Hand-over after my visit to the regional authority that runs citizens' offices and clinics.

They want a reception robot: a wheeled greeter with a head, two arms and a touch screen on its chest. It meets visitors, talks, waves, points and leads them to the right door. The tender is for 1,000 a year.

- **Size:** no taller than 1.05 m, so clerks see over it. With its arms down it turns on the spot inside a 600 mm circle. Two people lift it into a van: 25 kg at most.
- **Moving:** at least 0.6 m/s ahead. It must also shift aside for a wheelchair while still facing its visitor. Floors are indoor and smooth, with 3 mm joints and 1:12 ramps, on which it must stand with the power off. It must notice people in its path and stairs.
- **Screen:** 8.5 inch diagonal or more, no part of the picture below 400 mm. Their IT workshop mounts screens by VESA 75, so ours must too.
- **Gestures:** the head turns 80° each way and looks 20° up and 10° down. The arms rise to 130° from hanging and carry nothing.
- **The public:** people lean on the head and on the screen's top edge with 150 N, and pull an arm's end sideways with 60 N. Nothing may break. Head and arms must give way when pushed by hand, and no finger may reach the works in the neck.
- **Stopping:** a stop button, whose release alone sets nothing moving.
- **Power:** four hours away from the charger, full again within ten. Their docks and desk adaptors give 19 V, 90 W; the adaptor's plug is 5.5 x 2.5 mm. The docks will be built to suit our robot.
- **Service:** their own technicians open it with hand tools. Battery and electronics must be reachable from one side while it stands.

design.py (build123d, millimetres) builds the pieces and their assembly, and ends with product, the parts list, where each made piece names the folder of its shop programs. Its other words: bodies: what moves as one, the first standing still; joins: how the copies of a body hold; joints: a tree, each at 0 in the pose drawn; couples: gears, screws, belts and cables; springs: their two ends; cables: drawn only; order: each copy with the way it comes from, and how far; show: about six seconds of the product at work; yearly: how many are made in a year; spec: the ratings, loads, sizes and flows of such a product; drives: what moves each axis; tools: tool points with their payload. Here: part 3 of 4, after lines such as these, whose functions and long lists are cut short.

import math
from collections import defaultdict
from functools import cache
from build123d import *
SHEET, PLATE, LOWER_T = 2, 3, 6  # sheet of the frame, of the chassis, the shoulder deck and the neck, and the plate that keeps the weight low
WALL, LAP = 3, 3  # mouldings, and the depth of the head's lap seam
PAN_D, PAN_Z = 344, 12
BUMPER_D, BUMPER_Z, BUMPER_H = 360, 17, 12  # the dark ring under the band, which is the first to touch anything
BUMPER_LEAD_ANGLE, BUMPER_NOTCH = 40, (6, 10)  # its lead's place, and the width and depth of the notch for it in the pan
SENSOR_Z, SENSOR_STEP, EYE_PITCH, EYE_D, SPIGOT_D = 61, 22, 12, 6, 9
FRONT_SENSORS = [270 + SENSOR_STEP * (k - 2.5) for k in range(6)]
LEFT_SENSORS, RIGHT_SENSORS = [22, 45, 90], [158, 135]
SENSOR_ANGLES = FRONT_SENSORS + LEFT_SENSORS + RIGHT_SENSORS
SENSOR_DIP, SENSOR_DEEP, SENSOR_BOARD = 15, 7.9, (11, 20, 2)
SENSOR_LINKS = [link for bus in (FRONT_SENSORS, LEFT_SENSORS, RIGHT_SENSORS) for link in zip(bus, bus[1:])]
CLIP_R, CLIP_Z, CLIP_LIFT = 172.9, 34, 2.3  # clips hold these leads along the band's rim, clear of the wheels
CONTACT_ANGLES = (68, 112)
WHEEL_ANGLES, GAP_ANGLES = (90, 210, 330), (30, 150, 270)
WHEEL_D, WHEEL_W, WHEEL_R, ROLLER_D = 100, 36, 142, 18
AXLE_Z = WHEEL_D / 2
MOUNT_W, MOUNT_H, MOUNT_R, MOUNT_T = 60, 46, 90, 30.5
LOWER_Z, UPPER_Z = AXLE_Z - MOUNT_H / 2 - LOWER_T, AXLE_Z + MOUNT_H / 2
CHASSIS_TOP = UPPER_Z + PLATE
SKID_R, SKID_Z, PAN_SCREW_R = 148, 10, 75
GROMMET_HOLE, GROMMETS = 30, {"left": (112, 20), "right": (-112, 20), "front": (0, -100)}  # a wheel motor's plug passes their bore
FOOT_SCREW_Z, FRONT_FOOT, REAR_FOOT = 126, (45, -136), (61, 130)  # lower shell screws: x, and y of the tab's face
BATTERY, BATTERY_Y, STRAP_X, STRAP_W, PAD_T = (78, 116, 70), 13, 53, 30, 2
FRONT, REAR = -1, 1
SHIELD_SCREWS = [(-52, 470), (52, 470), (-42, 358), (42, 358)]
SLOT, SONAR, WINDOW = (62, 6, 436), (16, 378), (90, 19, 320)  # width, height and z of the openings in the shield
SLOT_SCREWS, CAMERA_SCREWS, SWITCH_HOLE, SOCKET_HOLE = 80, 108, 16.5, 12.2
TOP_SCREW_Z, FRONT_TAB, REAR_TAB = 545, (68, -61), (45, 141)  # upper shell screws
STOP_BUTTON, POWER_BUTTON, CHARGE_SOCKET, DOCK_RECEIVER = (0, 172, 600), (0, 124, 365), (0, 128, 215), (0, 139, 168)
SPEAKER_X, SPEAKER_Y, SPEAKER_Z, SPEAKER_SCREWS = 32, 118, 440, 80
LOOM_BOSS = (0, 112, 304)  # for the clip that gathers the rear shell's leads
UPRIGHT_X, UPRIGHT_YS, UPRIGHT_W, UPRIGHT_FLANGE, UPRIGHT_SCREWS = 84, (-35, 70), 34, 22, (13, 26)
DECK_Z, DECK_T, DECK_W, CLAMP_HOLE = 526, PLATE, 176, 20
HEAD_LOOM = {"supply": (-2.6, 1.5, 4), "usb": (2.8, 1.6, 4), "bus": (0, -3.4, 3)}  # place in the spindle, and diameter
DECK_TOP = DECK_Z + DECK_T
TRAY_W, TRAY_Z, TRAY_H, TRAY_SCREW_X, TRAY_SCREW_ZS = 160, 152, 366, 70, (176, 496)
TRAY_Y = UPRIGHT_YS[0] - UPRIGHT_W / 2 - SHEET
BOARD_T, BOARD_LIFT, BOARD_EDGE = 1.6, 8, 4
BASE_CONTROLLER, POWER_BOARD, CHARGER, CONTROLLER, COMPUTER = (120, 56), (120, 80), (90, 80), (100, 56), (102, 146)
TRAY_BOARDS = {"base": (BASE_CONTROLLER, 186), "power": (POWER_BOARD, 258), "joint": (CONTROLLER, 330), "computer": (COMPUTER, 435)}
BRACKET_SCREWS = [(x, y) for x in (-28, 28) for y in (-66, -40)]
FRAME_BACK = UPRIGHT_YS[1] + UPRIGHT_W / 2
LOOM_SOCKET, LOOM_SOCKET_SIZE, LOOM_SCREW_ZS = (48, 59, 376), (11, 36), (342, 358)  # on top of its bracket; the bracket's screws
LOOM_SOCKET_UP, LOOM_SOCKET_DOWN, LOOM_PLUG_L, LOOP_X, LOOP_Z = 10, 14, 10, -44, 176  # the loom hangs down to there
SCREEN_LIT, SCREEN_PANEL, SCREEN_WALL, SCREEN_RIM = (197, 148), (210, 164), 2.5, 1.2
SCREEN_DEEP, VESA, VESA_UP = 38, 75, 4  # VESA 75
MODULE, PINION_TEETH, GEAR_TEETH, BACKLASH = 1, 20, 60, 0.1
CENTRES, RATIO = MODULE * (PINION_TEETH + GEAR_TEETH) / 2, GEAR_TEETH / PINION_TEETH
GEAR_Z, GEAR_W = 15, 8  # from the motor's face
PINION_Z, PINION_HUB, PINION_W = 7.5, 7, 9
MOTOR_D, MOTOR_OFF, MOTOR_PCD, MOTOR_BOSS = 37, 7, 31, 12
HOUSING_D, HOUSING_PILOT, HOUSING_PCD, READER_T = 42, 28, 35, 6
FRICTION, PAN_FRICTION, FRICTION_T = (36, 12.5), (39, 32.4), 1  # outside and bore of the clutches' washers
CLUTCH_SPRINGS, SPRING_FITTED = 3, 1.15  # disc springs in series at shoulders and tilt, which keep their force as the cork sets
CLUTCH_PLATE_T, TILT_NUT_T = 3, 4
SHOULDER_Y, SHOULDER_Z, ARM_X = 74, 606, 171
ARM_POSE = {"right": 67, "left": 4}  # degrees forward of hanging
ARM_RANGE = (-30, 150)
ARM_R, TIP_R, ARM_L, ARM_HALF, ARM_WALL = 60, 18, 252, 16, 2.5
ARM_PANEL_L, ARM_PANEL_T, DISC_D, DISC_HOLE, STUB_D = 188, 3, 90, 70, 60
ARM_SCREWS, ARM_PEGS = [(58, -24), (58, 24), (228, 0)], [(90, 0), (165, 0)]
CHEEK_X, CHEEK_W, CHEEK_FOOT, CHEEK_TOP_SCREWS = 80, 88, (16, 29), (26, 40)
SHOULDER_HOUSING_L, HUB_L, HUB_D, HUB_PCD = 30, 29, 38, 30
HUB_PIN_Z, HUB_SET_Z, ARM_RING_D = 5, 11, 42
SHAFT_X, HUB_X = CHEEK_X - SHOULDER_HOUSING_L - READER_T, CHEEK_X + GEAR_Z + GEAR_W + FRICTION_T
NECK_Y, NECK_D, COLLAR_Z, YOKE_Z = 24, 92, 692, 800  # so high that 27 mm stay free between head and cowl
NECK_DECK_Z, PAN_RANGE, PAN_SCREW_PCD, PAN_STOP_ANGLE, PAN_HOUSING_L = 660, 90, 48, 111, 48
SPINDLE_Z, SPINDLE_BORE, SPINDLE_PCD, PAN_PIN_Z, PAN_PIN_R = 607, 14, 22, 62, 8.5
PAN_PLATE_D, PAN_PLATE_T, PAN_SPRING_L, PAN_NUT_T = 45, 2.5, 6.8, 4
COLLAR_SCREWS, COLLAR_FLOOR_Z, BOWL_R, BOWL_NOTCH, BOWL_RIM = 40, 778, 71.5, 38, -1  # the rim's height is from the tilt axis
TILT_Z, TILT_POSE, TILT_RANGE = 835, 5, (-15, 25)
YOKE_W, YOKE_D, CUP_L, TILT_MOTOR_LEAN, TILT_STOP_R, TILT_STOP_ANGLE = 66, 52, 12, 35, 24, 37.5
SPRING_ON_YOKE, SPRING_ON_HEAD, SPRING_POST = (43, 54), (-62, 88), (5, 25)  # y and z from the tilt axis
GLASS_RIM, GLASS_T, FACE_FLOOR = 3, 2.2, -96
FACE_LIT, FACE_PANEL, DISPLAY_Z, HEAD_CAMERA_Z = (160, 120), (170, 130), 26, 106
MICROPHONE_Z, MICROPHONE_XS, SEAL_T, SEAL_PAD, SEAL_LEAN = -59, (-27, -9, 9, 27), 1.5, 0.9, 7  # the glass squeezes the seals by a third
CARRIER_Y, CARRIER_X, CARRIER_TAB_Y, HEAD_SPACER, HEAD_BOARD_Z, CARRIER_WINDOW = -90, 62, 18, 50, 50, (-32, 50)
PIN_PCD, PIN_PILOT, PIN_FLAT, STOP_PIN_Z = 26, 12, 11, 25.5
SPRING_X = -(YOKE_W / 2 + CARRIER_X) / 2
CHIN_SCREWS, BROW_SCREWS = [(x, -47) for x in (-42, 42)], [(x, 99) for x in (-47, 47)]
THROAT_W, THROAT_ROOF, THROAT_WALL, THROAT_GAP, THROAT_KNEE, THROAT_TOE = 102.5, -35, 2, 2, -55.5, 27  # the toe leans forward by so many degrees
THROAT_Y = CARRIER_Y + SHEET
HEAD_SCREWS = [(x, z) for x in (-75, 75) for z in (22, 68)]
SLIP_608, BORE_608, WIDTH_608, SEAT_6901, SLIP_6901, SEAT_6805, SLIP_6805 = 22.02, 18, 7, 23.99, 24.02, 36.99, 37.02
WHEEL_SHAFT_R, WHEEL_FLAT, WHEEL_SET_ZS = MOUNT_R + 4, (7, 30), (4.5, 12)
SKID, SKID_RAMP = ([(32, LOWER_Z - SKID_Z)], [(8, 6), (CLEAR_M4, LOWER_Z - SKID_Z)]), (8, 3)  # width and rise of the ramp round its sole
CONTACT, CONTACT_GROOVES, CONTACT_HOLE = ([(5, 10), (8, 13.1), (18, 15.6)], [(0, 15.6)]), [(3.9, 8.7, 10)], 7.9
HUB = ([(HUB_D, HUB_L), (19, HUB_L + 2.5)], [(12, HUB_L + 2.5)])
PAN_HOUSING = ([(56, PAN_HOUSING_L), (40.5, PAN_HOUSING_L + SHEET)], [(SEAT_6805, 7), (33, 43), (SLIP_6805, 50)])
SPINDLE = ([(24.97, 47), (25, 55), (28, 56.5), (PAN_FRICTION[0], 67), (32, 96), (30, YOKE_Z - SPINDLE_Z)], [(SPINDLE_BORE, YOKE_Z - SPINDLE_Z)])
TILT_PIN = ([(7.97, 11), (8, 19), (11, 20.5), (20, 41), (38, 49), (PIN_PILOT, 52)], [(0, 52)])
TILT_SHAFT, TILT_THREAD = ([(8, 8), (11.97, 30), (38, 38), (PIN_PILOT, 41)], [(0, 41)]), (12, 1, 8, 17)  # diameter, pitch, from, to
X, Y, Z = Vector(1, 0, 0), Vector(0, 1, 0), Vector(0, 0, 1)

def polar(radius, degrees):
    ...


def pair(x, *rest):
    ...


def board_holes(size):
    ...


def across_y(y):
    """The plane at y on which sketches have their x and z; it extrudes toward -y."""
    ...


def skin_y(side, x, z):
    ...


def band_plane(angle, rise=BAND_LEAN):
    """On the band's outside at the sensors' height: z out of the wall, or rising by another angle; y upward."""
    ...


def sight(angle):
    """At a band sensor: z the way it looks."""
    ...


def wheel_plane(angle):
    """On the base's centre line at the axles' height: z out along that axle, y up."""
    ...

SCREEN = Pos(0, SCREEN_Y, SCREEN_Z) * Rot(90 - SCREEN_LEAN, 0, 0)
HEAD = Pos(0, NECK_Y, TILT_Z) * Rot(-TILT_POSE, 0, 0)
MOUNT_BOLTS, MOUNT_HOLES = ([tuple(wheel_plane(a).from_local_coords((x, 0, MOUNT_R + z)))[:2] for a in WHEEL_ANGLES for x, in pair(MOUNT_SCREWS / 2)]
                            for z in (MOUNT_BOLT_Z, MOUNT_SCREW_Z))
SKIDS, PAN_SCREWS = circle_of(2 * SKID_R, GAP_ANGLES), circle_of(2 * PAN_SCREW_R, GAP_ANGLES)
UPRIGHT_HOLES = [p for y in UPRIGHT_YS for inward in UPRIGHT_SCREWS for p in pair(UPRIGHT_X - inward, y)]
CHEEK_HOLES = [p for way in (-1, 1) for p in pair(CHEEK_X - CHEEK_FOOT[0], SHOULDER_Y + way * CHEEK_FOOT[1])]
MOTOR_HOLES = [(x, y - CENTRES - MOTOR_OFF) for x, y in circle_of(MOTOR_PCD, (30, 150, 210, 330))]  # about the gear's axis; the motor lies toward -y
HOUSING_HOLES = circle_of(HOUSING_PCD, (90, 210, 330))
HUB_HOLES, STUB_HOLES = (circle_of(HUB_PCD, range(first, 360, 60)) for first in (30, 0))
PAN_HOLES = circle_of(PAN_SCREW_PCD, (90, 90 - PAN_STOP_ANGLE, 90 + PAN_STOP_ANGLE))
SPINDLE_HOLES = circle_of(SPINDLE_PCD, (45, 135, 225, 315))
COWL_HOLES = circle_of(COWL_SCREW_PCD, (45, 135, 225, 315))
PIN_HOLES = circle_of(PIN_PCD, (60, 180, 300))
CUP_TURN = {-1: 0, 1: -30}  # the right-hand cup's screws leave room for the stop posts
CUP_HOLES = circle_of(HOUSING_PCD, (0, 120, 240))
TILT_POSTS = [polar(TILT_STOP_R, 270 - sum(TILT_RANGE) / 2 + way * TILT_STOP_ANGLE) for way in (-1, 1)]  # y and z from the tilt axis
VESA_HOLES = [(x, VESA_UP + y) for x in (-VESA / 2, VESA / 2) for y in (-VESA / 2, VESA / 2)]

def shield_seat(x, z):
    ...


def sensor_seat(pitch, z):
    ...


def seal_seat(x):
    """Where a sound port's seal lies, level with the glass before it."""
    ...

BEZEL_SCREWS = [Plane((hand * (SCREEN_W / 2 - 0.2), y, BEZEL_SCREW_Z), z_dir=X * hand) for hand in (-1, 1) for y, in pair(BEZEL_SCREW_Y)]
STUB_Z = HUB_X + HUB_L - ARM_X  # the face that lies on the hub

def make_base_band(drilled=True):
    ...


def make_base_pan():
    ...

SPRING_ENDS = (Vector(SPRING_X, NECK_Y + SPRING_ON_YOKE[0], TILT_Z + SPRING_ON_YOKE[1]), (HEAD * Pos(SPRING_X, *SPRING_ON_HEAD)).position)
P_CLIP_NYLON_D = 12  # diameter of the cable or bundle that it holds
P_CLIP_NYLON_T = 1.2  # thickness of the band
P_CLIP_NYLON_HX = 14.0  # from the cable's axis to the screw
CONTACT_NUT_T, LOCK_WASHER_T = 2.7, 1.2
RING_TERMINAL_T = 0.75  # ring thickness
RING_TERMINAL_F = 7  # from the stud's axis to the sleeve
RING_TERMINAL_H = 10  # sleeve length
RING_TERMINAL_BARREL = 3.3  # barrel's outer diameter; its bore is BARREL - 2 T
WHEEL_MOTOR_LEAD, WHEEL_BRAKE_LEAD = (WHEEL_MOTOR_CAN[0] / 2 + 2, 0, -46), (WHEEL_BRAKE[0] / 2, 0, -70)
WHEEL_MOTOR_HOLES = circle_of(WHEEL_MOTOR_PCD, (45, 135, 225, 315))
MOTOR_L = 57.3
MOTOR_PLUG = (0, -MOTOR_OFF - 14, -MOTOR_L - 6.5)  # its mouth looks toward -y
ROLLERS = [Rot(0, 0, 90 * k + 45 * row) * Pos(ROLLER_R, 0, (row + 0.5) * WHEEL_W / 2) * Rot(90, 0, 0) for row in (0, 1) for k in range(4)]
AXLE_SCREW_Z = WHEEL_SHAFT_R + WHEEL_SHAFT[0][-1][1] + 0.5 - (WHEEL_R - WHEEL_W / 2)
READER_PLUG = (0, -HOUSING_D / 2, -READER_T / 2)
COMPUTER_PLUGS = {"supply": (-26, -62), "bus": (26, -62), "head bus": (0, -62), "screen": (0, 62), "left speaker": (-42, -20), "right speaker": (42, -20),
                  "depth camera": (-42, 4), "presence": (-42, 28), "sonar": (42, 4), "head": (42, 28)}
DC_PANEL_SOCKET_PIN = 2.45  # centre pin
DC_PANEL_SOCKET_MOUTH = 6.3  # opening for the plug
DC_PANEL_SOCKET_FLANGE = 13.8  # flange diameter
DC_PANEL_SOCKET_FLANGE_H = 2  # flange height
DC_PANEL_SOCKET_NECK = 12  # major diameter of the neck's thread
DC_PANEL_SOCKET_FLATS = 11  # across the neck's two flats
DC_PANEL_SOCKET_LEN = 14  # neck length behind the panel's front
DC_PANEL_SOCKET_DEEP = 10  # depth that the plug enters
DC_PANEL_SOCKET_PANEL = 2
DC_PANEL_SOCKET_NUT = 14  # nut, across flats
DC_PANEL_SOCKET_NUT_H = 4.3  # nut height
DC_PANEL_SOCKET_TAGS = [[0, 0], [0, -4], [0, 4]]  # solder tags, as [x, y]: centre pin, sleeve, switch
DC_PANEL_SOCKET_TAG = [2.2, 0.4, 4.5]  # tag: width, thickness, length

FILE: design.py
def make_dc_panel_socket_body():
    with BuildPart() as body:
        Cylinder(DC_PANEL_SOCKET_NECK / 2, DC_PANEL_SOCKET_LEN, align=(Align.CENTER, Align.CENTER, Align.MAX))
        Box(DC_PANEL_SOCKET_NECK, DC_PANEL_SOCKET_FLATS, 2 * DC_PANEL_SOCKET_LEN, mode=Mode.INTERSECT)  # two flats keep it from turning
        Cylinder(DC_PANEL_SOCKET_FLANGE / 2, DC_PANEL_SOCKET_FLANGE_H, align=(Align.CENTER, Align.CENTER, Align.MIN))
        chamfer(body.edges().group_by(Axis.Z)[-1], 0.5)
        with Locations((0, 0, DC_PANEL_SOCKET_FLANGE_H)):
            Cylinder(DC_PANEL_SOCKET_MOUTH / 2, DC_PANEL_SOCKET_DEEP, align=(Align.CENTER, Align.CENTER, Align.MAX), mode=Mode.SUBTRACT)
    return body.part


def make_dc_panel_socket_metal():
    wide, thick, long = DC_PANEL_SOCKET_TAG
    with BuildPart() as metal:
        with Locations((0, 0, DC_PANEL_SOCKET_FLANGE_H - DC_PANEL_SOCKET_DEEP)):
            Cylinder(DC_PANEL_SOCKET_PIN / 2, DC_PANEL_SOCKET_DEEP - 1, align=(Align.CENTER, Align.CENTER, Align.MIN))
        fillet(metal.edges().group_by(Axis.Z)[-1], 0.3 * DC_PANEL_SOCKET_PIN)
        for x, y in DC_PANEL_SOCKET_TAGS:
            with Locations((x, y, -DC_PANEL_SOCKET_LEN - long / 2)):
                Box(wide, thick, long)
            with Locations(Location((x, y, -DC_PANEL_SOCKET_LEN - 0.65 * long), (90, 0, 0))):
                Cylinder(0.28 * wide, 2, mode=Mode.SUBTRACT)  # wire eye
    return metal.part


def make_dc_panel_socket_nut():
    with BuildPart() as nut:
        with BuildSketch(Plane.XY.offset(-DC_PANEL_SOCKET_PANEL)):
            RegularPolygon(DC_PANEL_SOCKET_NUT / 2, 6, major_radius=False, rotation=30)
            Circle(DC_PANEL_SOCKET_NECK / 2 + 0.02, mode=Mode.SUBTRACT)
        extrude(amount=-DC_PANEL_SOCKET_NUT_H)
    return nut.part


# ---------------------------------------------------------------- where everything goes
PLACES, PLACE_OF, BODIES, JOINS = defaultdict(list), {}, defaultdict(list), []
FLIP = Rot(180, 0, 0)


def put(piece, *places, on="frame"):
    """Notes copies of a piece on a body, and gives their names."""
    names = []
    for place in places:
        PLACES[piece].append(place)
        names.append(f"{piece}-{len(PLACES[piece])}")
        PLACE_OF[names[-1]] = place
    BODIES[on] += names
    return names


def spots(frame, points, z, turn=Location()):
    return [frame * Pos(x, y, z) * turn for x, y in points]


def facing(at, way):
    return Plane(at, z_dir=way).location


def joined(how, copies, to):
    JOINS.extend([copy, to[0], how] for copy in copies)
    return copies


def axis_of(frame):
    return frame.z_axis.direction


def step(copies, way, travel):
    return {"put": copies, "from": list(Vector(way)), "travel": travel}


def group(name, steps, way, travel):
    return [{"group": name, "steps": steps}, step(["@" + name], way, travel)]


def drive_in(copies, travel=25):
    """Steps for screws, nuts and plugs that come down their own axes."""
    ways = defaultdict(list)
    for copy in copies:
        ways[tuple(round(v, 6) + 0 for v in axis_of(PLACE_OF[copy]))].append(copy)
    return [step(names, way, travel) for way, names in ways.items()]


def clinch(places, sheet, d=4, on="frame"):
    return drive_in(joined("press", put(f"Clinch nut M{d}", *places, on=on), sheet), 6)


def bearing(size, place, fixed, turning, housing=None, shaft=None):
    """It is pressed into the housing or onto the shaft, whichever is given, and slides on the other."""
    outer, inner = put(f"Bearing {size} outer ring", place, on=fixed), put(f"Bearing {size} inner ring", place, on=turning)
    joined("press", outer if housing else inner, housing or shaft)
    return outer + inner


def hinge(name, on, moves, frame, way=None, limits=None):
    return {"name": name, "type": "hinge", "on": on, "moves": moves, "at": list(frame.position), "axis": list(way or axis_of(frame)), **({"range": limits} if limits else {})}


WORLD = Location()
JOINTS, COUPLES, DRIVES = [], [], []


def wheel_drive(name, angle):
    axle = wheel_plane(angle).location
    out, face, wheel_at = axis_of(axle), axle * Pos(0, 0, MOUNT_R), axle * Pos(0, 0, WHEEL_R - WHEEL_W / 2)
    motor = put("Wheel motor", face) + put("Wheel motor shaft", face, on=name)
    shaft = put("Wheel shaft", axle * Pos(0, 0, WHEEL_SHAFT_R), on=name)
    frame = put("Wheel frame", wheel_at, on=name)
    rollers = put("Wheel roller", *[wheel_at * at for at in ROLLERS], on=name)  # each also spins freely on its own pin
    JOINTS.append(hinge(name, "frame", name, face))
    DRIVES.append({"joint": name, "by": motor, "rated": 1.4, "peak": 2.5, "speed": 666, "brake": True})
    return group(name + " drive", [
        step(put("Motor mount", face), out, 20), step(motor, -out, 40),
        *drive_in(put("Cap screw M3x35", *spots(face, WHEEL_MOTOR_HOLES, MOUNT_T)), 45),
        *group(name + " shaft", [step(shaft, out, 10), step(bearing(608, face * Pos(0, 0, MOUNT_T - WIDTH_608), "frame", name, shaft=shaft), out, 45)], out, 40),
        *drive_in(put("Set screw M4x4", *[axle * facing((0, 7, WHEEL_SHAFT_R + z), Y) for z in WHEEL_SET_ZS], on=name)),
        step(frame + rollers, out, 45),
        *drive_in(put("Axle washer", wheel_at * Pos(0, 0, AXLE_SCREW_Z), on=name)),
        *drive_in(put("Cap screw M4x10", wheel_at * Pos(0, 0, AXLE_SCREW_Z + 1), on=name))], Z, 80)


def clip_angle(start, end):
    return end - math.copysign(SENSOR_STEP / 2, end - start)


def band_fittings(band):
    steps = []
    for plane in map(sight, SENSOR_ANGLES):
        holder = joined("glue", put("Sensor holder", plane.location), band)
        steps += [step(holder, plane.z_dir, 15), step(joined("glue", put("Distance sensor", plane.location), holder), -plane.z_dir, 12)]
    for plane, away in zip(map(band_plane, CONTACT_ANGLES), (180, 0)):  # each lug points away from the rear wheel
        stud = plane.location * Pos(0, 0, -CONTACT[0][1][1])
        steps.append(step(joined("press", put("Charge contact", stud), band), plane.z_dir, 20))
        at = stud * Pos(0, 0, CONTACT[0][0][1]) * Rot(0, 0, away) * FLIP
        for piece, high in (("Contact washer", 1), ("Contact nut", CONTACT_NUT_T), ("Ring terminal", RING_TERMINAL_T), ("Lock washer", LOCK_WASHER_T), ("Contact nut", CONTACT_NUT_T)):
            sleeve = put("Terminal sleeve", at) if piece == "Ring terminal" else []
            steps.append(step(put(piece, at) + sleeve, axis_of(at), 15))
            at *= Pos(0, 0, high)
    clips = [Plane((*polar(CLIP_R, a), CLIP_Z), x_dir=polar(1, a + 90), z_dir=polar(-1, a)).location for a in (clip_angle(*link) for link in SENSOR_LINKS)]
    return steps + drive_in(joined("glue", put("Cable clip", *clips), band), 10)

def base():
    """The drives go in last, on the lower plate. With the pan off, six bolts let them down again to change a wheel."""
    pan, strap = put("Base pan", WORLD), pair(STRAP_X, BATTERY_Y)
    lower, upper, band = put("Lower plate", Pos(0, 0, LOWER_Z)), put("Upper plate", Pos(0, 0, UPPER_Z)), put("Base band", WORLD)
    frame = [step(upper, Z, 10), *clinch(spots(WORLD, SKIDS + strap, UPPER_Z, FLIP) + spots(WORLD, MOUNT_BOLTS, CHASSIS_TOP), upper),
             *clinch([facing((x, y - PLATE, FOOT_SCREW_Z), -Y) for x, y in pair(*REAR_FOOT)], upper),
             *drive_in(joined("snap", put("Grommet", *spots(WORLD, GROMMETS.values(), CHASSIS_TOP)), upper), 10)]
    for y in UPRIGHT_YS:
        for x, turn in ((-UPRIGHT_X, 0), (UPRIGHT_X, 180)):
            at = Pos(x, y, CHASSIS_TOP) * Rot(0, 0, turn)
            upright, tabs = put("Upright", at), [(inward, 0) for inward in UPRIGHT_SCREWS]
            nuts = clinch(spots(at, tabs, SHEET) + spots(at, tabs, DECK_Z - CHASSIS_TOP - SHEET, FLIP), upright)
            if y == UPRIGHT_YS[0]:
                nuts += clinch([facing((math.copysign(TRAY_SCREW_X, x), TRAY_Y + 2 * SHEET, z), Y) for z in TRAY_SCREW_ZS], upright)
            elif x > 0:
                nuts += clinch([facing((TRAY_SCREW_X, FRAME_BACK - SHEET, z), -Y) for z in LOOM_SCREW_ZS], upright)
            frame += group(upright[0].lower(), [step(upright, Z, 10), *nuts], Z, 20)
    drives = [step(lower, Z, 10), *[s for name, angle in zip(WHEEL_NAMES, WHEEL_ANGLES) for s in wheel_drive(name, angle)],
              *drive_in(put("Button screw M4x16", *spots(WORLD, MOUNT_HOLES, LOWER_Z, FLIP))),
              step(put("Skid", *spots(WORLD, SKIDS, SKID_Z)), -Z, 20),
              *drive_in(put("Cap screw M4x12", *spots(WORLD, SKIDS, SKID_Z + SKID[1][0][1], FLIP)))]
    return [*frame, *drive_in(put("Button screw M4x8", *spots(WORLD, UPRIGHT_HOLES, UPPER_Z, FLIP))),
            *group("band", [step(band, Z, 10), *band_fittings(band)], Z, 520),
            *drive_in(put("Flange screw M4x10", *spots(WORLD, SKIDS, CHASSIS_TOP + WALL)), 45),
            *group("drives", drives, -Z, 110),
            *drive_in(put("Cap screw M4x60", *spots(WORLD, MOUNT_BOLTS, LOWER_Z, FLIP)), 65),
            *group("pan", [step(pan, Z, 10), step(joined("glue", put("Bumper", Pos(0, 0, BUMPER_Z)), pan), -Z, 25)], -Z, 40),
            *drive_in(put("Flange screw M4x10", *spots(WORLD, PAN_SCREWS, LOWER_Z - WALL, FLIP)))]


WHEEL_NAMES = ("rear wheel", "right wheel", "left wheel")
TRAY = Plane((0, TRAY_Y, TRAY_Z), x_dir=-X, z_dir=Y).location
BOARDS = {name: TRAY * Pos(0, z - TRAY_Z, BOARD_LIFT) for name, (_, z) in TRAY_BOARDS.items()}
BOARDS["charger"] = BOARDS["power"] * Pos(0, 0, SHEET - 2 * BOARD_LIFT) * Rot(0, 180, 0)  # back to back with it, on the front of the tray
HUB_BOX = HEAD * Plane((CARRIER_X + SHEET, CARRIER_Y + 18, 40), x_dir=Z, z_dir=X).location  # its plugs have the room between the arm and the shell
BOARDS["head"] = HEAD * Plane((0, CARRIER_Y + BOARD_LIFT, HEAD_BOARD_Z), x_dir=-X, z_dir=Y).location


def board_on_standoffs(piece, at, size, sheet, on="frame"):
    posts = joined("press", put("Board standoff", *spots(at, board_holes(size), -BOARD_LIFT), on=on), sheet)
    return [step(posts, -axis_of(at), 12), step(put(piece, at, on=on), axis_of(at), 20),
            *drive_in(put("Button screw M3x6", *spots(at, board_holes(size), BOARD_T), on=on))]


def column():
    tray, pieces = put("Board tray", TRAY), {"base": "Base controller", "power": "Power board", "joint": "Joint controller", "computer": "Computer"}
    boards = [s for name, (size, _) in TRAY_BOARDS.items() for s in board_on_standoffs(pieces[name], BOARDS[name], size, tray)]
    charger = board_on_standoffs("Charger", BOARDS["charger"], CHARGER, tray)
    deck, bracket = put("Shoulder deck", Pos(0, 0, DECK_Z)), put("Screen bracket", WORLD)
    tabs = [facing((x, y - side * DECK_T, TOP_SCREW_Z), Y * -side) for side, tab in ((FRONT, FRONT_TAB), (REAR, REAR_TAB)) for x, y in pair(*tab)]
    bracket_nuts = spots(WORLD, BRACKET_SCREWS, DECK_TOP + SHEET) + spots(SCREEN, VESA_HOLES, -SCREEN_DEEP - SHEET, FLIP)
    return [*group("tray", [step(tray, Y, 10), charger[0], *boards, *charger[1:]], -Y, 60),
            *drive_in(put("Button screw M4x8", *[facing((x, TRAY_Y, z), -Y) for z in TRAY_SCREW_ZS for x, in pair(TRAY_SCREW_X)])),
            *group("deck", [step(deck, Z, 10), *clinch(spots(WORLD, CHEEK_HOLES, DECK_Z, FLIP) + tabs, deck),
                            *drive_in(joined("snap", put("Loom clamp", Pos(0, NECK_Y, DECK_TOP)), deck), 10),
                            *group("bracket", [step(bracket, Z, 10), *clinch(bracket_nuts, bracket)], Z, 30),
                            *drive_in(put("Button screw M4x8", *spots(WORLD, BRACKET_SCREWS, DECK_Z, FLIP)))], Z, 30),
            *drive_in(put("Button screw M4x8", *spots(WORLD, UPRIGHT_HOLES, DECK_TOP)))]


def joint_motor(joint, frame, wall, on, gear, kind, speed, way):
    """Gearmotor and pinion of a joint, whose clutch slips at 2 N m. The frame lies on the gear's axis at the motor's face."""
    rotor, out = joint + " motor", axis_of(frame)
    face = frame * Pos(0, -CENTRES)
    turned_to_mesh = face * Rot(0, 0, 180 / PINION_TEETH)
    motor = put(kind, face, on=on) + put(kind + " shaft", turned_to_mesh, on=rotor)
    pinion = put("Pinion", turned_to_mesh * Pos(0, 0, PINION_Z), on=rotor)
    JOINTS.append(hinge(rotor, on, rotor, face, way))
    COUPLES.append({"follows": rotor, "drive": joint, "ratio": -RATIO, "between": pinion + gear})
    # Use asks under 0.3 N m, which puts 11 N across the motor's shaft; it bears 50 N for long, and so the rated torque only for short spells
    DRIVES.append({"joint": joint, "by": motor, "rated": 1.9, "peak": 2, "speed": speed})
    grub = turned_to_mesh * facing((0, 7.5, PINION_Z + PINION_HUB / 2), Y)
    screw = {SHEET: "Button screw M3x5", PLATE: "Button screw M3x6"}[wall]  # the gearbox takes 3 mm of thread
    return [step(motor, -out, 70), *drive_in(put(screw, *spots(frame, MOTOR_HOLES, wall), on=on)), step(pinion, out, 25),
            {"put": put("Set screw M4x5", grub, on=rotor), "path": [list(axis_of(grub) * 12), list(out * 100)]}]


def angle_reader(at, on, piece="Angle reader", holes=HOUSING_HOLES):
    return [step(put(piece, at, on=on), -axis_of(at), 15), *drive_in(put("Cap screw M3x10", *spots(at, holes[1:], -READER_T, FLIP), on=on))]


def clutch(gear, on, spring="Clutch spring"):
    """Disc springs (each the other way up), plate, washer, gear and washer, from the inside outward."""
    at = PLACE_OF[gear[0]]
    plate = at * Pos(0, 0, -FRICTION_T - CLUTCH_PLATE_T)
    discs = [plate * Pos(0, 0, -SPRING_FITTED * (k + k % 2)) * Rot(180 * (k + 1), 0, 0) for k in range(CLUTCH_SPRINGS)]
    return [*(put(spring, disc, on=on) for disc in discs[::-1]), put("Clutch plate", plate, on=on),
            put("Friction washer", at * Pos(0, 0, -FRICTION_T), on=on), gear, put("Friction washer", at * Pos(0, 0, GEAR_W), on=on)]


HANDS = {"right": -1, "left": 1}
SHOULDERS = {name: Plane((0, SHOULDER_Y, SHOULDER_Z), x_dir=Y * hand, z_dir=X * hand).location for name, hand in HANDS.items()}
ARMS = {name: SHOULDERS[name] * Pos(0, 0, ARM_X) * Rot(0, 0, 270 - hand * ARM_POSE[name]) for name, hand in HANDS.items()}


def shoulder(side):
    frame, arm, joint = SHOULDERS[side], side + " arm", side + " shoulder"
    out, wall, inner_end = axis_of(frame), frame * Pos(0, 0, CHEEK_X), frame * Pos(0, 0, CHEEK_X - SHOULDER_HOUSING_L)
    turning = frame * Rot(0, 0, HANDS[side] * (sum(ARM_RANGE) / 2 - ARM_POSE[side]))
    hub_at = turning * Pos(0, 0, HUB_X)
    housing, shaft = put("Shoulder housing", inner_end), put("Shoulder shaft", turning * Pos(0, 0, SHAFT_X), on=arm)
    cheek, hub = put("Cheek", wall), put("Arm hub", hub_at, on=arm)
    gear = put("Shoulder gear", wall * Pos(0, 0, GEAR_Z), on=arm)  # it can slip on the shaft, but turns with the arm in use
    pin = joined("press", put("Arm stop pin", hub_at * facing((0, 6.5, HUB_PIN_Z), Y), on=arm), hub)
    JOINTS.append(hinge(joint, "frame", arm, wall, -X, [limit - ARM_POSE[side] for limit in ARM_RANGE]))
    return group(joint + " drive", [
        step(cheek, out, 10), *clinch(spots(wall, pair(*CHEEK_TOP_SCREWS), 0, FLIP), cheek),
        *group(joint + " bearings", [
            step(housing, out, 10), step(bearing(6901, inner_end, "frame", arm, housing), -out, 15),
            *group(joint + " shaft", [step(shaft, out, 10), step(bearing(6901, wall * Pos(0, 0, SHEET - 6), "frame", arm, shaft=shaft), -out, 45)], out, 60),
            {"put": put("Circlip 12", inner_end * Pos(0, 0, -1), on=arm), "in_place": "opened"},
            step(joined("glue", put("Shoulder magnet", turning * Pos(0, 0, SHAFT_X + 0.7), on=arm), shaft), -out, 15),
            *drive_in(joined("glue", put("Shaft bush", PLACE_OF[shaft[0]] * FLIP, on=arm), shaft), 10), *angle_reader(inner_end, "frame")], -out, 80),
        *drive_in(put("Button screw M3x8", *spots(wall, HOUSING_HOLES, SHEET))),
        *joint_motor(joint, wall, SHEET, "frame", gear, "Joint motor", 70, -X),
        *[step(part, out, 60) for part in clutch(gear, arm)],
        *group(joint + " hub", [step(hub, out, 10), *drive_in(pin)], out, 50),
        *drive_in(put("Clutch nut", hub_at * Pos(0, 0, HUB[0][-1][1]), on=arm)),
        *drive_in(put("Set screw M4x12", hub_at * facing((0, -17.5, HUB_SET_Z), -Y), on=arm), 15)], Z, 60)


PAN = Pos(0, NECK_Y, NECK_DECK_Z) * Rot(0, 0, 180)
YOKE = Pos(0, NECK_Y, YOKE_Z)
TILT = Plane((PLATE - YOKE_W / 2, NECK_Y, TILT_Z), x_dir=(0, *polar(1, -TILT_MOTOR_LEAN)), z_dir=-X).location
CUPS = {hand: Plane((hand * (YOKE_W / 2 - PLATE - CUP_L), NECK_Y, TILT_Z), x_dir=Y, z_dir=X * hand).location * Rot(0, 0, turn) for hand, turn in CUP_TURN.items()}
TILT_READER, PAN_FOOT = CUPS[1] * Rot(0, 0, -90), PAN * Pos(0, 0, -PAN_HOUSING_L)


def neck():
    axis = Pos(0, NECK_Y, SPINDLE_Z)
    housing, spindle = put("Pan housing", PAN_FOOT), put("Spindle", axis, on="neck")
    pin = joined("press", put("Pan stop pin", axis * facing((0, -PAN_PIN_R, PAN_PIN_Z), -Y), on="neck"), spindle)
    # The clutch: the nut sets the wave spring to 280 N, and the gear slips between its two washers at 2 N m
    stack, z = [], SPINDLE[0][3][1]
    for piece, high in (("Pan friction washer", FRICTION_T), ("Pan gear", GEAR_W), ("Pan friction washer", FRICTION_T), ("Pan clutch plate", PAN_PLATE_T),
                        ("Pan clutch spring", PAN_SPRING_L), ("Pan clutch plate", PAN_PLATE_T), ("Pan clutch nut", PAN_NUT_T)):
        stack.append(put(piece, axis * Pos(0, 0, z), on="neck"))
        z += high
    JOINTS.append(hinge("pan", "frame", "neck", PAN, Z, [-PAN_RANGE, PAN_RANGE]))
    flange = CHEEK_X + SHEET + PLATE
    return [*group("pan drive", [
        step(put("Neck deck", Pos(0, NECK_Y, NECK_DECK_Z)), Z, 10),
        *group("pan housing", [step(housing, Z, 10), step(bearing(6805, PAN_FOOT, "frame", "neck", housing), -Z, 15)], -Z, 30),
        *drive_in(put("Button screw M4x8", *spots(PAN, PAN_HOLES[:1], PLATE)) + put("Pan stop post", *spots(PAN, PAN_HOLES[1:], PLATE))),
        *joint_motor("pan", PAN, PLATE, "frame", stack[1], "Joint motor", 70, Z),
        *group("spindle", [step(spindle, Z, 10), *drive_in(pin), step(bearing(6805, PAN * Pos(0, 0, SHEET - 7), "frame", "neck", shaft=spindle), -Z, 60),
                           *[step(part, Z, 135) for part in stack]], Z, 90),
        {"put": put("Circlip 25", PAN_FOOT * Pos(0, 0, -1.2), on="neck"), "in_place": "opened"},
        step(joined("glue", put("Pan magnet", axis * Pos(0, 0, 0.7), on="neck"), spindle), -Z, 15),
        *angle_reader(PAN_FOOT, "frame", "Pan angle reader", PAN_HOLES)], Z, 110),
        *drive_in(put("Button screw M4x8", *[at for frame in SHOULDERS.values() for at in spots(frame, pair(*CHEEK_TOP_SCREWS), flange)]))]


def collar():
    return [
        step(put("Cowl", WORLD), Z, 170), *drive_in(put("Flange screw M3x6", *spots(PAN, COWL_HOLES, PLATE + WALL)), 70),
        *group("yoke", [step(put("Yoke", YOKE, on="neck"), Z, 10), step(put("Neck collar", Pos(0, NECK_Y, COLLAR_Z), on="neck"), -Z, 50),
                        *drive_in(put("Tapping screw 2.9x9.5", *spots(YOKE, [(0, y) for y, in pair(COLLAR_SCREWS / 2)], PLATE), on="neck"))], Z, 130),
        *drive_in(put("Cap screw M4x10", *spots(YOKE, SPINDLE_HOLES, PLATE), on="neck")),
        *drive_in(joined("glue", put("Spindle bush", YOKE * Pos(0, 0, PLATE), on="neck"), ["Spindle-1"]))]


def tilt_drive(pins):
    """Cups, motor, and the two pins with their bearings: the left one carries the clutch and gear, the right one the stop pin and magnet."""
    steps, seats = [], {hand: at * Pos(0, 0, CUP_L + SHEET - WIDTH_608) for hand, at in CUPS.items()}
    for hand, at in CUPS.items():
        cup = put("Bearing cup", at, on="neck")
        steps += [{"group": cup[0].lower(), "steps": [step(cup, X * hand, 10), *(angle_reader(TILT_READER, "neck") if hand > 0 else [])]},
                  {"put": ["@" + cup[0].lower()], "path": [[-3 * hand, 0, 0], [0, 0, 70]]},
                  *drive_in(put("Button screw M3x8", *spots(at, CUP_HOLES, CUP_L + PLATE), on="neck"))]
    shaft, pin = put("Tilt shaft", pins[-1], on="head"), put("Tilt pin", pins[1], on="head")
    gear = put("Tilt gear", TILT * Pos(0, 0, GEAR_Z), on="head")  # it can slip on the shaft, but turns with the head in use
    stop = joined("press", put("Tilt stop pin", pins[1] * facing((0, TILT_PIN[0][3][0] / 2 - 0.5, STOP_PIN_Z), -Y), on="head"), pin)
    stack = clutch(gear, "head", "Tilt clutch spring")
    return [*steps, *joint_motor("tilt", TILT, PLATE, "neck", gear, "Tilt motor", 40, -X),
            *drive_in(put("Spring post", facing(SPRING_ENDS[0] + X * (-YOKE_W / 2 - SPRING_X), -X), on="neck")
                      + put("Tilt stop post", *[facing((YOKE_W / 2, NECK_Y + y, TILT_Z + z), X) for y, z in TILT_POSTS], on="neck")),
            *group("tilt shaft", [step(shaft, -X, 10), *[step(part, X, 40) for part in stack[::-1]],
                                  *drive_in(put("Tilt clutch nut", PLACE_OF[stack[0][0]] * Pos(0, 0, SPRING_FITTED), on="head")),
                                  step(bearing(608, seats[-1], "neck", "head", shaft=shaft), X, 15)], -X, 50),
            *group("tilt pin", [step(pin, X, 10), *drive_in(stop, 45), step(bearing(608, seats[1], "neck", "head", shaft=pin), -X, 25)], X, 60),
            {"put": joined("glue", put("Tilt magnet", pins[1] * Pos(0, 0, 0.7), on="head"), pin), "path": [[-10, 0, 0], [0, -30, 80]]}]


def head():
    JOINTS.append(hinge("tilt", "neck", "head", HEAD, -X, [limit - TILT_POSE for limit in TILT_RANGE]))
    flanges = {-1: TILT_SHAFT[0][-2][1], 1: TILT_PIN[0][-2][1]}
    pins = {hand: HEAD * Plane((hand * (CARRIER_X - z), 0, 0), x_dir=Y, z_dir=X * hand).location for hand, z in flanges.items()}
    pull = (SPRING_ENDS[1] - SPRING_ENDS[0]).normalized()
    spring = put("Balance spring", facing(SPRING_ENDS[0] + pull * SPRING_POST[0] / 2, pull), on="neck")
    nuts = [HEAD * facing((x, CARRIER_TAB_Y - SHEET, z), -Y) for x, z in HEAD_SCREWS] + [HEAD * facing((-CARRIER_X - SHEET, *SPRING_ON_HEAD), -X)]
    carrier, front, rear = put("Head carrier", HEAD, on="head"), put("Head front", HEAD, on="head"), put("Head rear", HEAD, on="head")
    ahead, floor = axis_of(HEAD * Rot(90, 0, 0)), HEAD * across_y(FACE_FLOOR).location
    behind_face = (put("Face display", floor * Pos(0, DISPLAY_Z), on="head") + put("Head camera", floor * Pos(0, HEAD_CAMERA_Z, -5), on="head")
                   + put("Microphone board", floor * Pos(0, MICROPHONE_Z), on="head"))
    seals = put("Microphone seal", *[HEAD * seal_seat(x).location for x in MICROPHONE_XS], on="head")
    return [*tilt_drive(pins),
            *group("carrier", [
                step(carrier, ahead, 10), *clinch(nuts, carrier, 3, "head"), step(joined("glue", put("USB hub", HUB_BOX, on="head"), carrier), X, 20),
                *drive_in(put("Spring post", HEAD * facing((-CARRIER_X, *SPRING_ON_HEAD), X), on="head")),
                *board_on_standoffs("Joint controller", BOARDS["head"], CONTROLLER, carrier, "head"),
                *group("face", [step(front, ahead, 10), step(joined("glue", behind_face, front), -ahead, 80), step(joined("glue", seals, front), ahead, 10),
                                step(joined("glue", put("Face glass", HEAD, on="head"), front), ahead, 20)], ahead, 90),
                step(put("Throat", HEAD, on="head"), -ahead, 140),
                *drive_in(put("Tapping screw 2.9x9.5", *[HEAD * facing((x, THROAT_Y, z), Y) for x, z in BROW_SCREWS], on="head")
                          + put("Tapping screw 2.9x13", *[HEAD * facing((x, THROAT_Y + THROAT_WALL, z), Y) for x, z in CHIN_SCREWS], on="head"))], ahead, 170),
            *drive_in(put("Cap screw M4x10", *[at for hand, z in flanges.items() for at in spots(pins[hand], PIN_HOLES, z + SHEET)], on="head")),
            {"put": spring, "path": [list(pull.cross(X) * 12), [0, 140, 0]]},
            *drive_in(put("Head spacer", *[HEAD * facing((x, CARRIER_TAB_Y, z), Y) for x, z in HEAD_SCREWS], on="head"), 70),
            {"put": rear, "path": [list(-ahead * 10), list(Z * 42 - ahead * 95), [0, 70, 60]]},
            *drive_in(put("Flange screw M3x6", *[HEAD * facing((x, CARRIER_TAB_Y + HEAD_SPACER + 2.5, z), Y) for x, z in HEAD_SCREWS], on="head"), 35)]


DEPTH_CAMERA = across_y(sensor_seat(CAMERA_SCREWS, WINDOW[2])).location * Pos(0, WINDOW[2])
PRESENCE_SENSOR = across_y(sensor_seat(SLOT_SCREWS, SLOT[2])).location * Pos(0, SLOT[2])
SONAR_AT = facing((0, skin_y(FRONT, 0, SONAR[1]) - 2, SONAR[1]), -Y)
SPEAKERS = [Plane((x, SPEAKER_Y, SPEAKER_Z), x_dir=Z, z_dir=Y).location for x, in pair(SPEAKER_X)]
BATTERY_AT = Pos(0, BATTERY_Y, CHASSIS_TOP + SHEET)
LOOM_CLIP = Plane(LOOM_BOSS, x_dir=Z, z_dir=-Y).location * Pos(-P_CLIP_NYLON_HX, 0)


def eared(piece, at, pitch):
    return [step(put(piece, at), -axis_of(at), 30), *drive_in(put("Tapping screw 2.9x9.5", *spots(at, pair(pitch / 2, 0), -2, FLIP)))]


def chest():
    front = put("Front shell", WORLD)
    front_steps = [step(front, Y, 10), step(put("Chest panel", WORLD), -Y, 40),
                   *drive_in(put("Tapping screw 2.9x9.5", *[facing((x, shield_seat(x, z) + 2.5, z), Y) for x, z in SHIELD_SCREWS])),
                   step(joined("glue", put("Slot window", WORLD) + put("Camera window", WORLD) + put("Ultrasonic sensor", SONAR_AT), front), -Y, 25),
                   *eared("Depth camera", DEPTH_CAMERA, CAMERA_SCREWS), *eared("Presence sensor", PRESENCE_SENSOR, SLOT_SCREWS)]
    return [*group("front", front_steps, -Y, 260),
            *drive_in(put("Tapping screw 4.2x13", *[facing((x, y + PLATE, FOOT_SCREW_Z), Y) for x, y in pair(*FRONT_FOOT)])
                      + put("Flange screw M4x10", *[facing((x, y - WALL, TOP_SCREW_Z), -Y) for x, y in pair(*FRONT_TAB)]), 30)]


def chest_screen():
    screen, bezel = put("Screen back", SCREEN), put("Screen bezel", SCREEN)
    return [step(screen, axis_of(SCREEN), 50), *drive_in(put("Flange screw M4x8", *spots(SCREEN, VESA_HOLES, SCREEN_WALL - SCREEN_DEEP)), 50),
            *group("display", [step(bezel, axis_of(SCREEN), 10),
                               step(joined("glue", put("Chest display", SCREEN * Pos(0, 0, -SCREEN_WALL)), bezel), -axis_of(SCREEN), 15)], axis_of(SCREEN), 25),
            *drive_in(put("Countersunk screw 2.2x9.5", *[SCREEN * plane.location for plane in BEZEL_SCREWS]), 15)]


def battery_and_rear():
    """The rear shell goes on last: its four screws and the one plug of its loom open the way to battery, boards and fuses."""
    stop, power, socket, receiver = (facing(at, Y) for at in (STOP_BUTTON, POWER_BUTTON, CHARGE_SOCKET, DOCK_RECEIVER))
    JOINTS.append({"name": "stop button", "type": "slide", "on": "frame", "moves": "stop button", "at": list(STOP_BUTTON), "axis": [0, -1, 0], "range": [0, 4]})
    behind, strap = Pos(0, 0, -WALL) * FLIP, put("Battery strap", BATTERY_AT)
    bracket, outlet = put("Loom bracket", WORLD), put("Loom socket", Pos(LOOM_SOCKET))
    cap = put("Power switch cap", power * Pos(0, 0, -1.5))
    rear_steps = [step(put("Rear shell", WORLD), Y, 10), *[s for at in SPEAKERS for s in eared("Loudspeaker", at, SPEAKER_SCREWS)],
                  step(put("Stop button", stop) + put("Stop button head", stop, on="stop button"), Y, 50),
                  step(put("Power switch", power) + cap, Y, 40), step(put("Dock receiver", receiver), Y, 30),
                  step(put("Charge socket", socket) + put("Socket contacts", socket), Y, 30), step(put("Socket nut", socket * Pos(0, 0, DC_PANEL_SOCKET_PANEL - WALL)), -Y, 35),
                  *drive_in(put("Switch nut", stop * behind, power * behind, receiver * behind), 35),
                  *drive_in(put("Loom clip", LOOM_CLIP)), *drive_in(put("Tapping screw 4.2x13", LOOM_CLIP * Pos(P_CLIP_NYLON_HX, 0, 2 * P_CLIP_NYLON_T + 0.2)))]
    return [{"group": "battery", "steps": [step(put("Battery tray", BATTERY_AT * Pos(0, 0, -SHEET)), Z, 10), step(put("Battery", BATTERY_AT), Z, 30),
                                           step(joined("glue", put("Battery pad", BATTERY_AT * Pos(0, 0, BATTERY[2])), strap), Z, 10), step(strap, Z, 90)]},
            {"put": ["@battery"], "path": [[0, 20, 8], [0, 0, 62], [0, 260, 0]]},
            *drive_in(put("Button screw M4x10", *spots(BATTERY_AT, pair(STRAP_X, 0), SHEET)), 80),
            *group("loom bracket", [step(bracket, Z, 10), step(joined("snap", outlet, bracket), Z, 20)], Y, 70),
            *drive_in(put("Button screw M4x8", *[facing((TRAY_SCREW_X, FRAME_BACK + SHEET, z), Y) for z in LOOM_SCREW_ZS])),
            {"put": joined("snap", put("Loom plug", Pos(LOOM_SOCKET) * Pos(0, 0, -LOOM_SOCKET_DOWN)), outlet), "path": [[0, 0, -45], [0, 200, 0]]},
            *group("rear", rear_steps, Y, 260),
            *drive_in(put("Flange screw M4x10", *[facing((x, y + WALL, FOOT_SCREW_Z), Y) for x, y in pair(*REAR_FOOT)])
                      + put("Flange screw M4x10", *[facing((x, y + WALL, TOP_SCREW_Z), Y) for x, y in pair(*REAR_TAB)]), 35)]


def arm(side):
    at, body = ARMS[side], side + " arm"
    out, outer, disc_at = axis_of(at), put("Arm outer", at, on=body), at * Pos(0, 0, ARM_HALF + ARM_PANEL_T)
    disc = joined("snap", put("Shoulder disc", disc_at, on=body), outer)
    return [*group(body + " shells", [step(put("Arm inner", at, on=body), out, 10), step(outer, out, 25),
                                      *drive_in(put("Tapping screw 2.9x13", *spots(at, ARM_SCREWS, -3.5, FLIP), on=body), 35),
                                      step(joined("glue", put("Arm panel", at * Pos(0, 0, ARM_HALF), on=body), outer), out, 15)], out, 30),
            step(put("Arm ring", at * Pos(0, 0, STUB_Z + WALL), on=body), out, 60),
            *drive_in(put("Cap screw M4x12", *spots(at, STUB_HOLES, STUB_Z + WALL + SHEET), on=body), 70),
            *group(body + " disc", [step(disc, out, 10), step(joined("glue", put("Light ring", disc_at * Pos(0, 0, -3), on=body), disc), -out, 15)], out, 20)]


ORDER = [*base(), *column(), *shoulder("right"), *shoulder("left"),
         *drive_in(put("Button screw M4x8", *spots(WORLD, CHEEK_HOLES, DECK_TOP + SHEET))), *neck(), *chest(), *collar(), *chest_screen(), *head(),
         *arm("right"), *arm("left"), *battery_and_rear()]


# ---------------------------------------------------------------- wiring
POWER_PLUGS = {"battery": (-43, -33), "thermistor": (-11, -19), "charger": (-53, -13), "switch": (-53, 14), "stop": (0, 33), "computer": (-16, 33),
               "head": (51, 5), "joint": (50, -5), "base": (52, -18), "signals": (36, 34)}
BASE_PLUGS = {"supply": (52, -12), "bus": (45, 23), "signals": (24, 23), "dock receiver": (54, 7), "left wheel": (-34, -15), "right wheel": (-11, -15),
              "rear wheel": (12, -15), "left sensors": (-54, 8), "front sensors": (-38, 23), "right sensors": (-22, 23), "bumper": (-44, 4),
              "left wheel brake": (-54, -2), "rear wheel brake": (-54, -8.5), "right wheel brake": (-54, -15)}
CHARGER_PLUGS = {"dock": (38, 25), "socket": (38, 12), "link": (38, -13)}
JOINT_PLUGS = {"supply": (43, 2), "bus in": (35, -23), "bus out": (24, -23), "motor 1": (-26, 22), "motor 2": (-2, 22), "motor 3": (22, 22),
               "reader 1": (-24, -23), "reader 2": (12, -23), "reader 3": (-12, -23), "light 1": (-35, -23), "light 2": (0, -23)}
PLUGS = {"power": POWER_PLUGS, "charger": CHARGER_PLUGS, "base": BASE_PLUGS, "joint": JOINT_PLUGS, "head": JOINT_PLUGS, "computer": COMPUTER_PLUGS}
BEND = 5  # cable diameters, where there is room
READER_LOOP, MOTOR_LOOP = (58, -36, 0), 11  # from the tilt axis: the leads that cross the joint lie in loops, which open as the head nods


def on(frame, *points):
    return [(frame * Pos(*p)).position for p in points]


def plug(board, name, out):
    """Where a cable leaves a board's socket, and its first corner, so far out."""
    return on(BOARDS[board], (*PLUGS[board][name], BOARD_T + (7 if board == "computer" else 0.4)), (*PLUGS[board][name], out))


def cable(d, *way, body="frame", finish="black rubber", radius=None):
    """A cable round its corners. A body's name after a corner says that the cable passes to that body there."""
    corners, bodies = [], []
    for stop in way:
        if isinstance(stop, str):
            bodies[-1] = stop
        else:
            corners.append(Vector(stop))
            bodies.append(bodies[-1] if bodies else body)
    runs = [b - a for a, b in zip(corners, corners[1:])]
    backs = [0, *((radius or BEND * d) * max(math.tan(math.radians(a.get_angle(b)) / 2), 0.3) for a, b in zip(runs, runs[1:])), 0]
    shares = [min(1, (run.length - 1) / (a + b or 1)) for run, a, b in zip(runs, backs, backs[1:])]
    through = [(bodies[0], corners[0], runs[0])]
    for k in range(1, len(runs)):
        back = backs[k] * min(shares[k - 1], shares[k])
        through += [(bodies[k - 1], corners[k] - runs[k - 1].normalized() * back, runs[k - 1]), (bodies[k], corners[k] + runs[k].normalized() * back, runs[k])]
    through.append((bodies[-1], corners[-1], runs[-1]))
    return {"d": d, "finish": finish, "through": [[name, list(at), list(run.normalized())] for name, at, run in through]}


def in_bundle(middle, offset):
    """The corners of one lead, which keeps its place beside a bundle's middle line."""
    middle = [Vector(corner) for corner in middle]
    ways, corners = [(b - a).normalized() for a, b in zip(middle, middle[1:])], [middle[0] + offset]
    for corner, come, go in zip(middle[1:], ways, ways[1:] + ways[-1:]):
        corners.append(corners[-1] + come * ((corner - corners[-1]).dot(come + go) / come.dot(come + go)))
    return corners


def up_grommet(name, dx, dy, low, high):
    x, y = GROMMETS[name]
    return [(x + dx, y + dy, low), (x + dx, y + dy, high)]


def behind_sensor(angle, *points):
    return on(sight(angle).location * Pos(0, 0, -SENSOR_DEEP), *points)


def sensor_link(start, end):
    """From one band sensor down to the rim, through a clip and up to the next."""
    way, clip, r = math.copysign(1, end - start), clip_angle(start, end), CLIP_R - CLIP_LIFT
    socket = lambda angle, hand: [*behind_sensor(angle, (3 * hand, -SENSOR_BOARD[1] / 2, -1)), (*polar(r - 2, angle + 1.5 * hand), CLIP_Z + 3)]
    rim = [clip + way * a for a in (-24, -13, -3, 3) if way * (clip - start) + a > 7]
    return cable(2.4, *socket(start, way), *[(*polar(r + 0.2, a), CLIP_Z) for a in rim], *socket(end, -way)[::-1])


def base_cables():
    rear, right, left = (on(wheel_plane(a).location * Pos(0, 0, MOUNT_R) * Pos(WHEEL_MOTOR_LEAD), (0, 0, 0), (25, 0, 0)) for a in WHEEL_ANGLES)
    cables = [cable(5, *rear, *up_grommet("right", 2, -5, AXLE_Z, 130), (-100, 15, 171), (-12, 15, 171), *plug("base", "rear wheel", 25)[::-1]),
              cable(5, *left, *up_grommet("left", -2, -5, AXLE_Z, 130), (100, 10, 171), (34, 10, 171), *plug("base", "left wheel", 25)[::-1]),
              cable(5, *right, *up_grommet("front", -5, 0, AXLE_Z, 115), (-51, -80, 125), (-51, 0, 125), (-51, 0, 163), *plug("base", "right wheel", 45)[::-1])]
    feeds = ((LEFT_SENSORS[0], "left", (5, 2), [(104, 22, 194)]), (RIGHT_SENSORS[0], "right", (-5, 2), [(-104, 22, 203)]),
             (FRONT_SENSORS[3], "front", (5, 0), [(49, -80, 125), (49, -10, 125), (49, 0, 180), (44, 16, 209)]))
    for angle, side, lane, way in feeds:
        lead = behind_sensor(angle, (0, -5, -SENSOR_BOARD[2]), (0, -5, -16))
        cables.append(cable(3, *lead, *up_grommet(side, *lane, 55, 120), *way, *plug("base", side + " sensors", 44)[::-1]))
    brakes = (("right", (-6, -5), [(-104, 22, 178), (56, 20, 178)]), ("front", (0, 6), [(56, -70, 136), (56, -14, 136)]), ("left", (6, -5), [(104, -11, 184)]))
    for name, angle, (side, lane, way) in zip(WHEEL_NAMES, WHEEL_ANGLES, brakes):
        lead = on(wheel_plane(angle).location * Pos(0, 0, MOUNT_R) * Pos(WHEEL_BRAKE_LEAD), (0, 0, 0), (25, 0, 0))
        cables.append(cable(2.4, *lead, *up_grommet(side, *lane, 42, 134), *way, *plug("base", name + " brake", 32)[::-1]))
    notch = [(*polar(PAN_D / 2 - inward, BUMPER_LEAD_ANGLE), z) for inward, z in ((0, LOWER_Z + 3), (10, LOWER_Z + 3), (10, 44))]
    slack = [(*polar(48, 50), 34), (*polar(48, 10), 34)]  # lets the pan down by 100 mm, to reach the plug at the strip
    cables.append(cable(2.4, *notch, *slack, *up_grommet("left", -8, 1, 34, 130), (96, 28, 189), (48, 6, 189), *plug("base", "bumper", 40)[::-1]))
    for lug, side, hand, finish in zip(PLACES["Ring terminal"], ("left", "right"), (1, -1), ("red rubber", "black rubber")):
        barrel = on(lug, *[(RING_TERMINAL_F + RING_TERMINAL_H + out, 0, RING_TERMINAL_BARREL / 2) for out in (0, 10)])
        lead = [p + Z * 1.3 * hand for p in plug("charger", "dock", 40)]
        round_tray = [(104 * hand, y, lead[1].Z) for y in (34, lead[1].Y)]
        cables.append(cable(2.5, *barrel, (95 * hand, 105, 55), *up_grommet(side, -3 * hand, 5, 55, 130), *round_tray, *lead[::-1], finish=finish))
    return cables + [sensor_link(*link) for link in SENSOR_LINKS]

def loom_cables():
    """The rear shell's six leads meet in its clip and hang in a loop of 400 mm to the plug, so that the shell comes 260 mm off before that is undone."""
    behind = lambda at, *depths: [Vector(at) - Y * depth for depth in depths]
    (x, y, z), clip = LOOM_SOCKET, on(LOOM_CLIP, (0, 0, P_CLIP_NYLON_D / 2 + P_CLIP_NYLON_T))[0]
    loop = [(LOOP_X, clip.Y, clip.Z), (LOOP_X, FRAME_BACK, LOOP_Z), (x, y, LOOP_Z), (x, y, z - LOOM_SOCKET_DOWN - LOOM_PLUG_L)]
    right, left = (on(at, (0, 0, -14), (0, 0, -32)) for at in SPEAKERS)
    # Diameter, angle in the bundle, x at which it joins that, and its way there; then its place in the socket, how far it rises, and its way to a board
    leads = [(4, 90, 28, [*behind(STOP_BUTTON, 28, 54), (0, 149, 552), (0, 149, 512), (0, 120, 400), (28, clip.Y, 350)],
              (-2, 0), 16, [(10, y, 402), (10, y, 291), *plug("power", "stop", 66)[::-1]]),
             (4, 210, 36, [*behind(POWER_BUTTON, 24, 48), (36, 74, clip.Z)], (2.5, -13), 18, [(53, 14, 404), *plug("power", "switch", 60)[::-1]]),
             (4, 330, 36, [*behind(CHARGE_SOCKET, 18.5, 36), (36, clip.Y, 245)], (2.5, -7), 26, [(97, 20, 412), (97, -76, 330), *plug("charger", "socket", 30)[::-1]]),
             (3, 270, 26, [*behind(DOCK_RECEIVER, 14, 28), (26, 112, 230)], (-2, 6), 14, [(16, 65, 400), (16, 65, 260), (-58, 30, 193), (-59, -4, 193), *plug("base", "dock receiver", 24)[::-1]]),
             (3, 30, 28, [*left, (32, 90, 390), (32, 110, 350)], (-2.5, -13), 29, plug("computer", "left speaker", 56)[::-1]),
             (3, 150, 28, [*right, (-20, 88, 350), (28, 98, 330)], (0, 13), 29, [(-30, 56, 415), *plug("computer", "right speaker", 40)[::-1]])]
    cables = []
    for d, angle, joins, to_clip, (dx, dy), rise, to_board in leads:
        hanging = in_bundle([clip + X * joins, *loop], Vector(0, *polar({4: 2.4, 3: 4.1}[d], angle)))
        cables += [cable(d, *to_clip, *hanging, radius=20), cable(d, *[(x + dx, y + dy, z + LOOM_SOCKET_UP + up) for up in (0, rise)], *to_board)]
    return cables


def supply_cables():
    top = BATTERY_AT.position.Z + BATTERY[2]
    link = [plug("charger", "link", 34), plug("power", "charger", 44)]
    return [cable(7, (22, -8, top), (24, -8, 200), *plug("power", "battery", 40)[::-1], finish="red rubber"),
            cable(2.4, (16, -8, top), *plug("power", "thermistor", 40)[::-1]),
            cable(6, *link[0], *[(97, out.Y, out.Z) for _, out in link], *link[1][::-1]),
            cable(6, *plug("power", "base", 40), *plug("base", "supply", 40)[::-1]),
            cable(5, *plug("power", "signals", 48), *plug("base", "signals", 48)[::-1]),
            cable(5, *plug("power", "joint", 36), *plug("joint", "supply", 36)[::-1]),
            cable(4, *plug("power", "computer", 30), *plug("computer", "supply", 30)[::-1]),
            cable(3, *plug("computer", "bus", 28), *plug("joint", "bus in", 28)[::-1]),
            cable(3, *plug("joint", "bus out", 26), *plug("base", "bus", 26)[::-1])]


def chest_cables():
    round_tray = lambda hand, z, back: [(97 * hand, 5, z), (97 * hand, -75, (z + back[0].Z) / 2), *back[::-1]]
    return [cable(5, *plug("computer", "screen", 38), *on(SCREEN, (0, VESA_UP, -108), (0, VESA_UP, -SCREEN_WALL - 5))),
            cable(4, *plug("computer", "depth camera", 50), *round_tray(1, 439, on(DEPTH_CAMERA, (0, 0, -9), (0, 0, -45)))),
            cable(3, *plug("computer", "presence", 50), *round_tray(1, 463, on(PRESENCE_SENSOR, (0, 0, -4), (0, 0, -30)))),
            cable(3, *plug("computer", "sonar", 50), *round_tray(-1, 439, on(SONAR_AT, (0, 0, -16), (0, 0, -50))))]


def shoulder_cables():
    socket = lambda frame, out: on(frame * Pos(0, -CENTRES) * Pos(MOTOR_PLUG), (0, 0, 0), (0, -out, 0))
    pan_reader = on(PAN_FOOT * Pos(0, PAN_HOUSING[0][0][0] / 2, -READER_T / 2), (0, 0, 0), (0, 14, 0))
    cables = [cable(4, *socket(PAN, 17), (0, 102, 520), (-4, 80, 430), *plug("joint", "motor 2", 70)[::-1]),
              cable(3, *pan_reader, (16, -4, 560), (16, -4, 520), (14, 8, 470), *plug("joint", "reader 3", 62)[::-1])]
    for side, motor, number in (("left", 1, 1), ("right", 3, 2)):
        hand, reader_x = HANDS[side], SHAFT_X + READER_T / 2
        cables += [cable(4, *socket(SHOULDERS[side] * Pos(0, 0, CHEEK_X), 26), (hand * 22, 46, 470), *plug("joint", f"motor {motor}", 80)[::-1]),
                   cable(3, (hand * reader_x, SHOULDER_Y - HOUSING_D / 2, SHOULDER_Z), (hand * reader_x, 40, SHOULDER_Z), (hand * 37, 45, 560), (hand * 37, 45, 460),
                         *plug("joint", f"reader {number}", 74)[::-1]),
                   cable(2.4, *plug("joint", f"light {number}", 84), (hand * 30, 48, 480), (hand * 30, 48, SHOULDER_Z - 12),
                         *on(SHOULDERS[side], (0, 0, 28), (0, 0, 95)), side + " arm", *on(ARMS[side], (0, 0, -12), (27, 0, 6), (27, 0, ARM_HALF)))]
    return cables


def head_cables():
    def through_neck(name, below, above):
        """The loom is clamped in the shoulder deck, and twists over the 300 mm from there to the tilt axis."""
        dx, dy, d = HEAD_LOOM[name]
        lane = [(dx, NECK_Y + dy, z) for z in (DECK_Z - 22, NECK_DECK_Z + 20, TILT_Z - 3)]
        return cable(d, *below, *lane[:2], "neck", lane[2], "head", *above)

    port = lambda x, out: on(HUB_BOX, (x, 0, 8), (x, 0, out))
    window = [(x, CARRIER_WINDOW[0], CARRIER_WINDOW[1] - 4) for x in (30, CARRIER_X + 42)]
    cables = [through_neck("supply", [*plug("power", "head", 62), (-40, 22, 440)], [*on(HEAD, (-12, -22, 30)), *plug("head", "supply", 34)[::-1]]),
              through_neck("usb", plug("computer", "head", 50), [*on(HEAD, (4, -26, 22), *window), *port(6, 40)[::-1]]),
              through_neck("bus", plug("computer", "head bus", 60), [*on(HEAD, (-4, -32, 10)), *plug("head", "bus in", 28)[::-1]]),
              cable(3, *on(TILT_READER * Pos(READER_PLUG), (0, 0, 0), (0, -12, 0)), *on(HEAD, READER_LOOP), "head", *plug("head", "reader 1", 24)[::-1], body="neck"),
              cable(3, *port(-18, 32), *on(HEAD, (96, -68, -14), (76, -68, -14), (76, FACE_FLOOR + 5, -14)), body="head"),
              cable(2.4, *port(-6, 42), *on(HEAD, (102, -82, -22), (76, -88, MICROPHONE_Z + 6), (60, FACE_FLOOR + 1.5, MICROPHONE_Z), (32, FACE_FLOOR + 1.5, MICROPHONE_Z)), body="head"),
              cable(2.4, *port(18, 26), *on(HEAD, (82, -72, 111), (10, -72, 111), (10, FACE_FLOOR + 5, HEAD_CAMERA_Z + 3)), body="head")]
    for x, finish in ((-11, "red rubber"), (11, "black rubber")):
        tab = on(TILT * Pos(x, -CENTRES - MOTOR_OFF, -MOTOR_L - 6), (0, 0, 0), (0, 0, -11))
        lead = [p + X * x / 9 for p in plug("head", "motor 1", 44)]
        cables.append(cable(1.8, *tab, (44 + x / 9, NECK_Y, TILT_Z + MOTOR_LOOP), "head", *lead[::-1], body="neck", finish=finish, radius=12))
    return cables


if __name__ == "__main__":
    assembly = Compound(children=[
        *[at * make_base_pan() for at in PLACES["Base pan"]],  # Base pan
        *[at * make_base_band() for at in PLACES["Base band"]],  # Base band
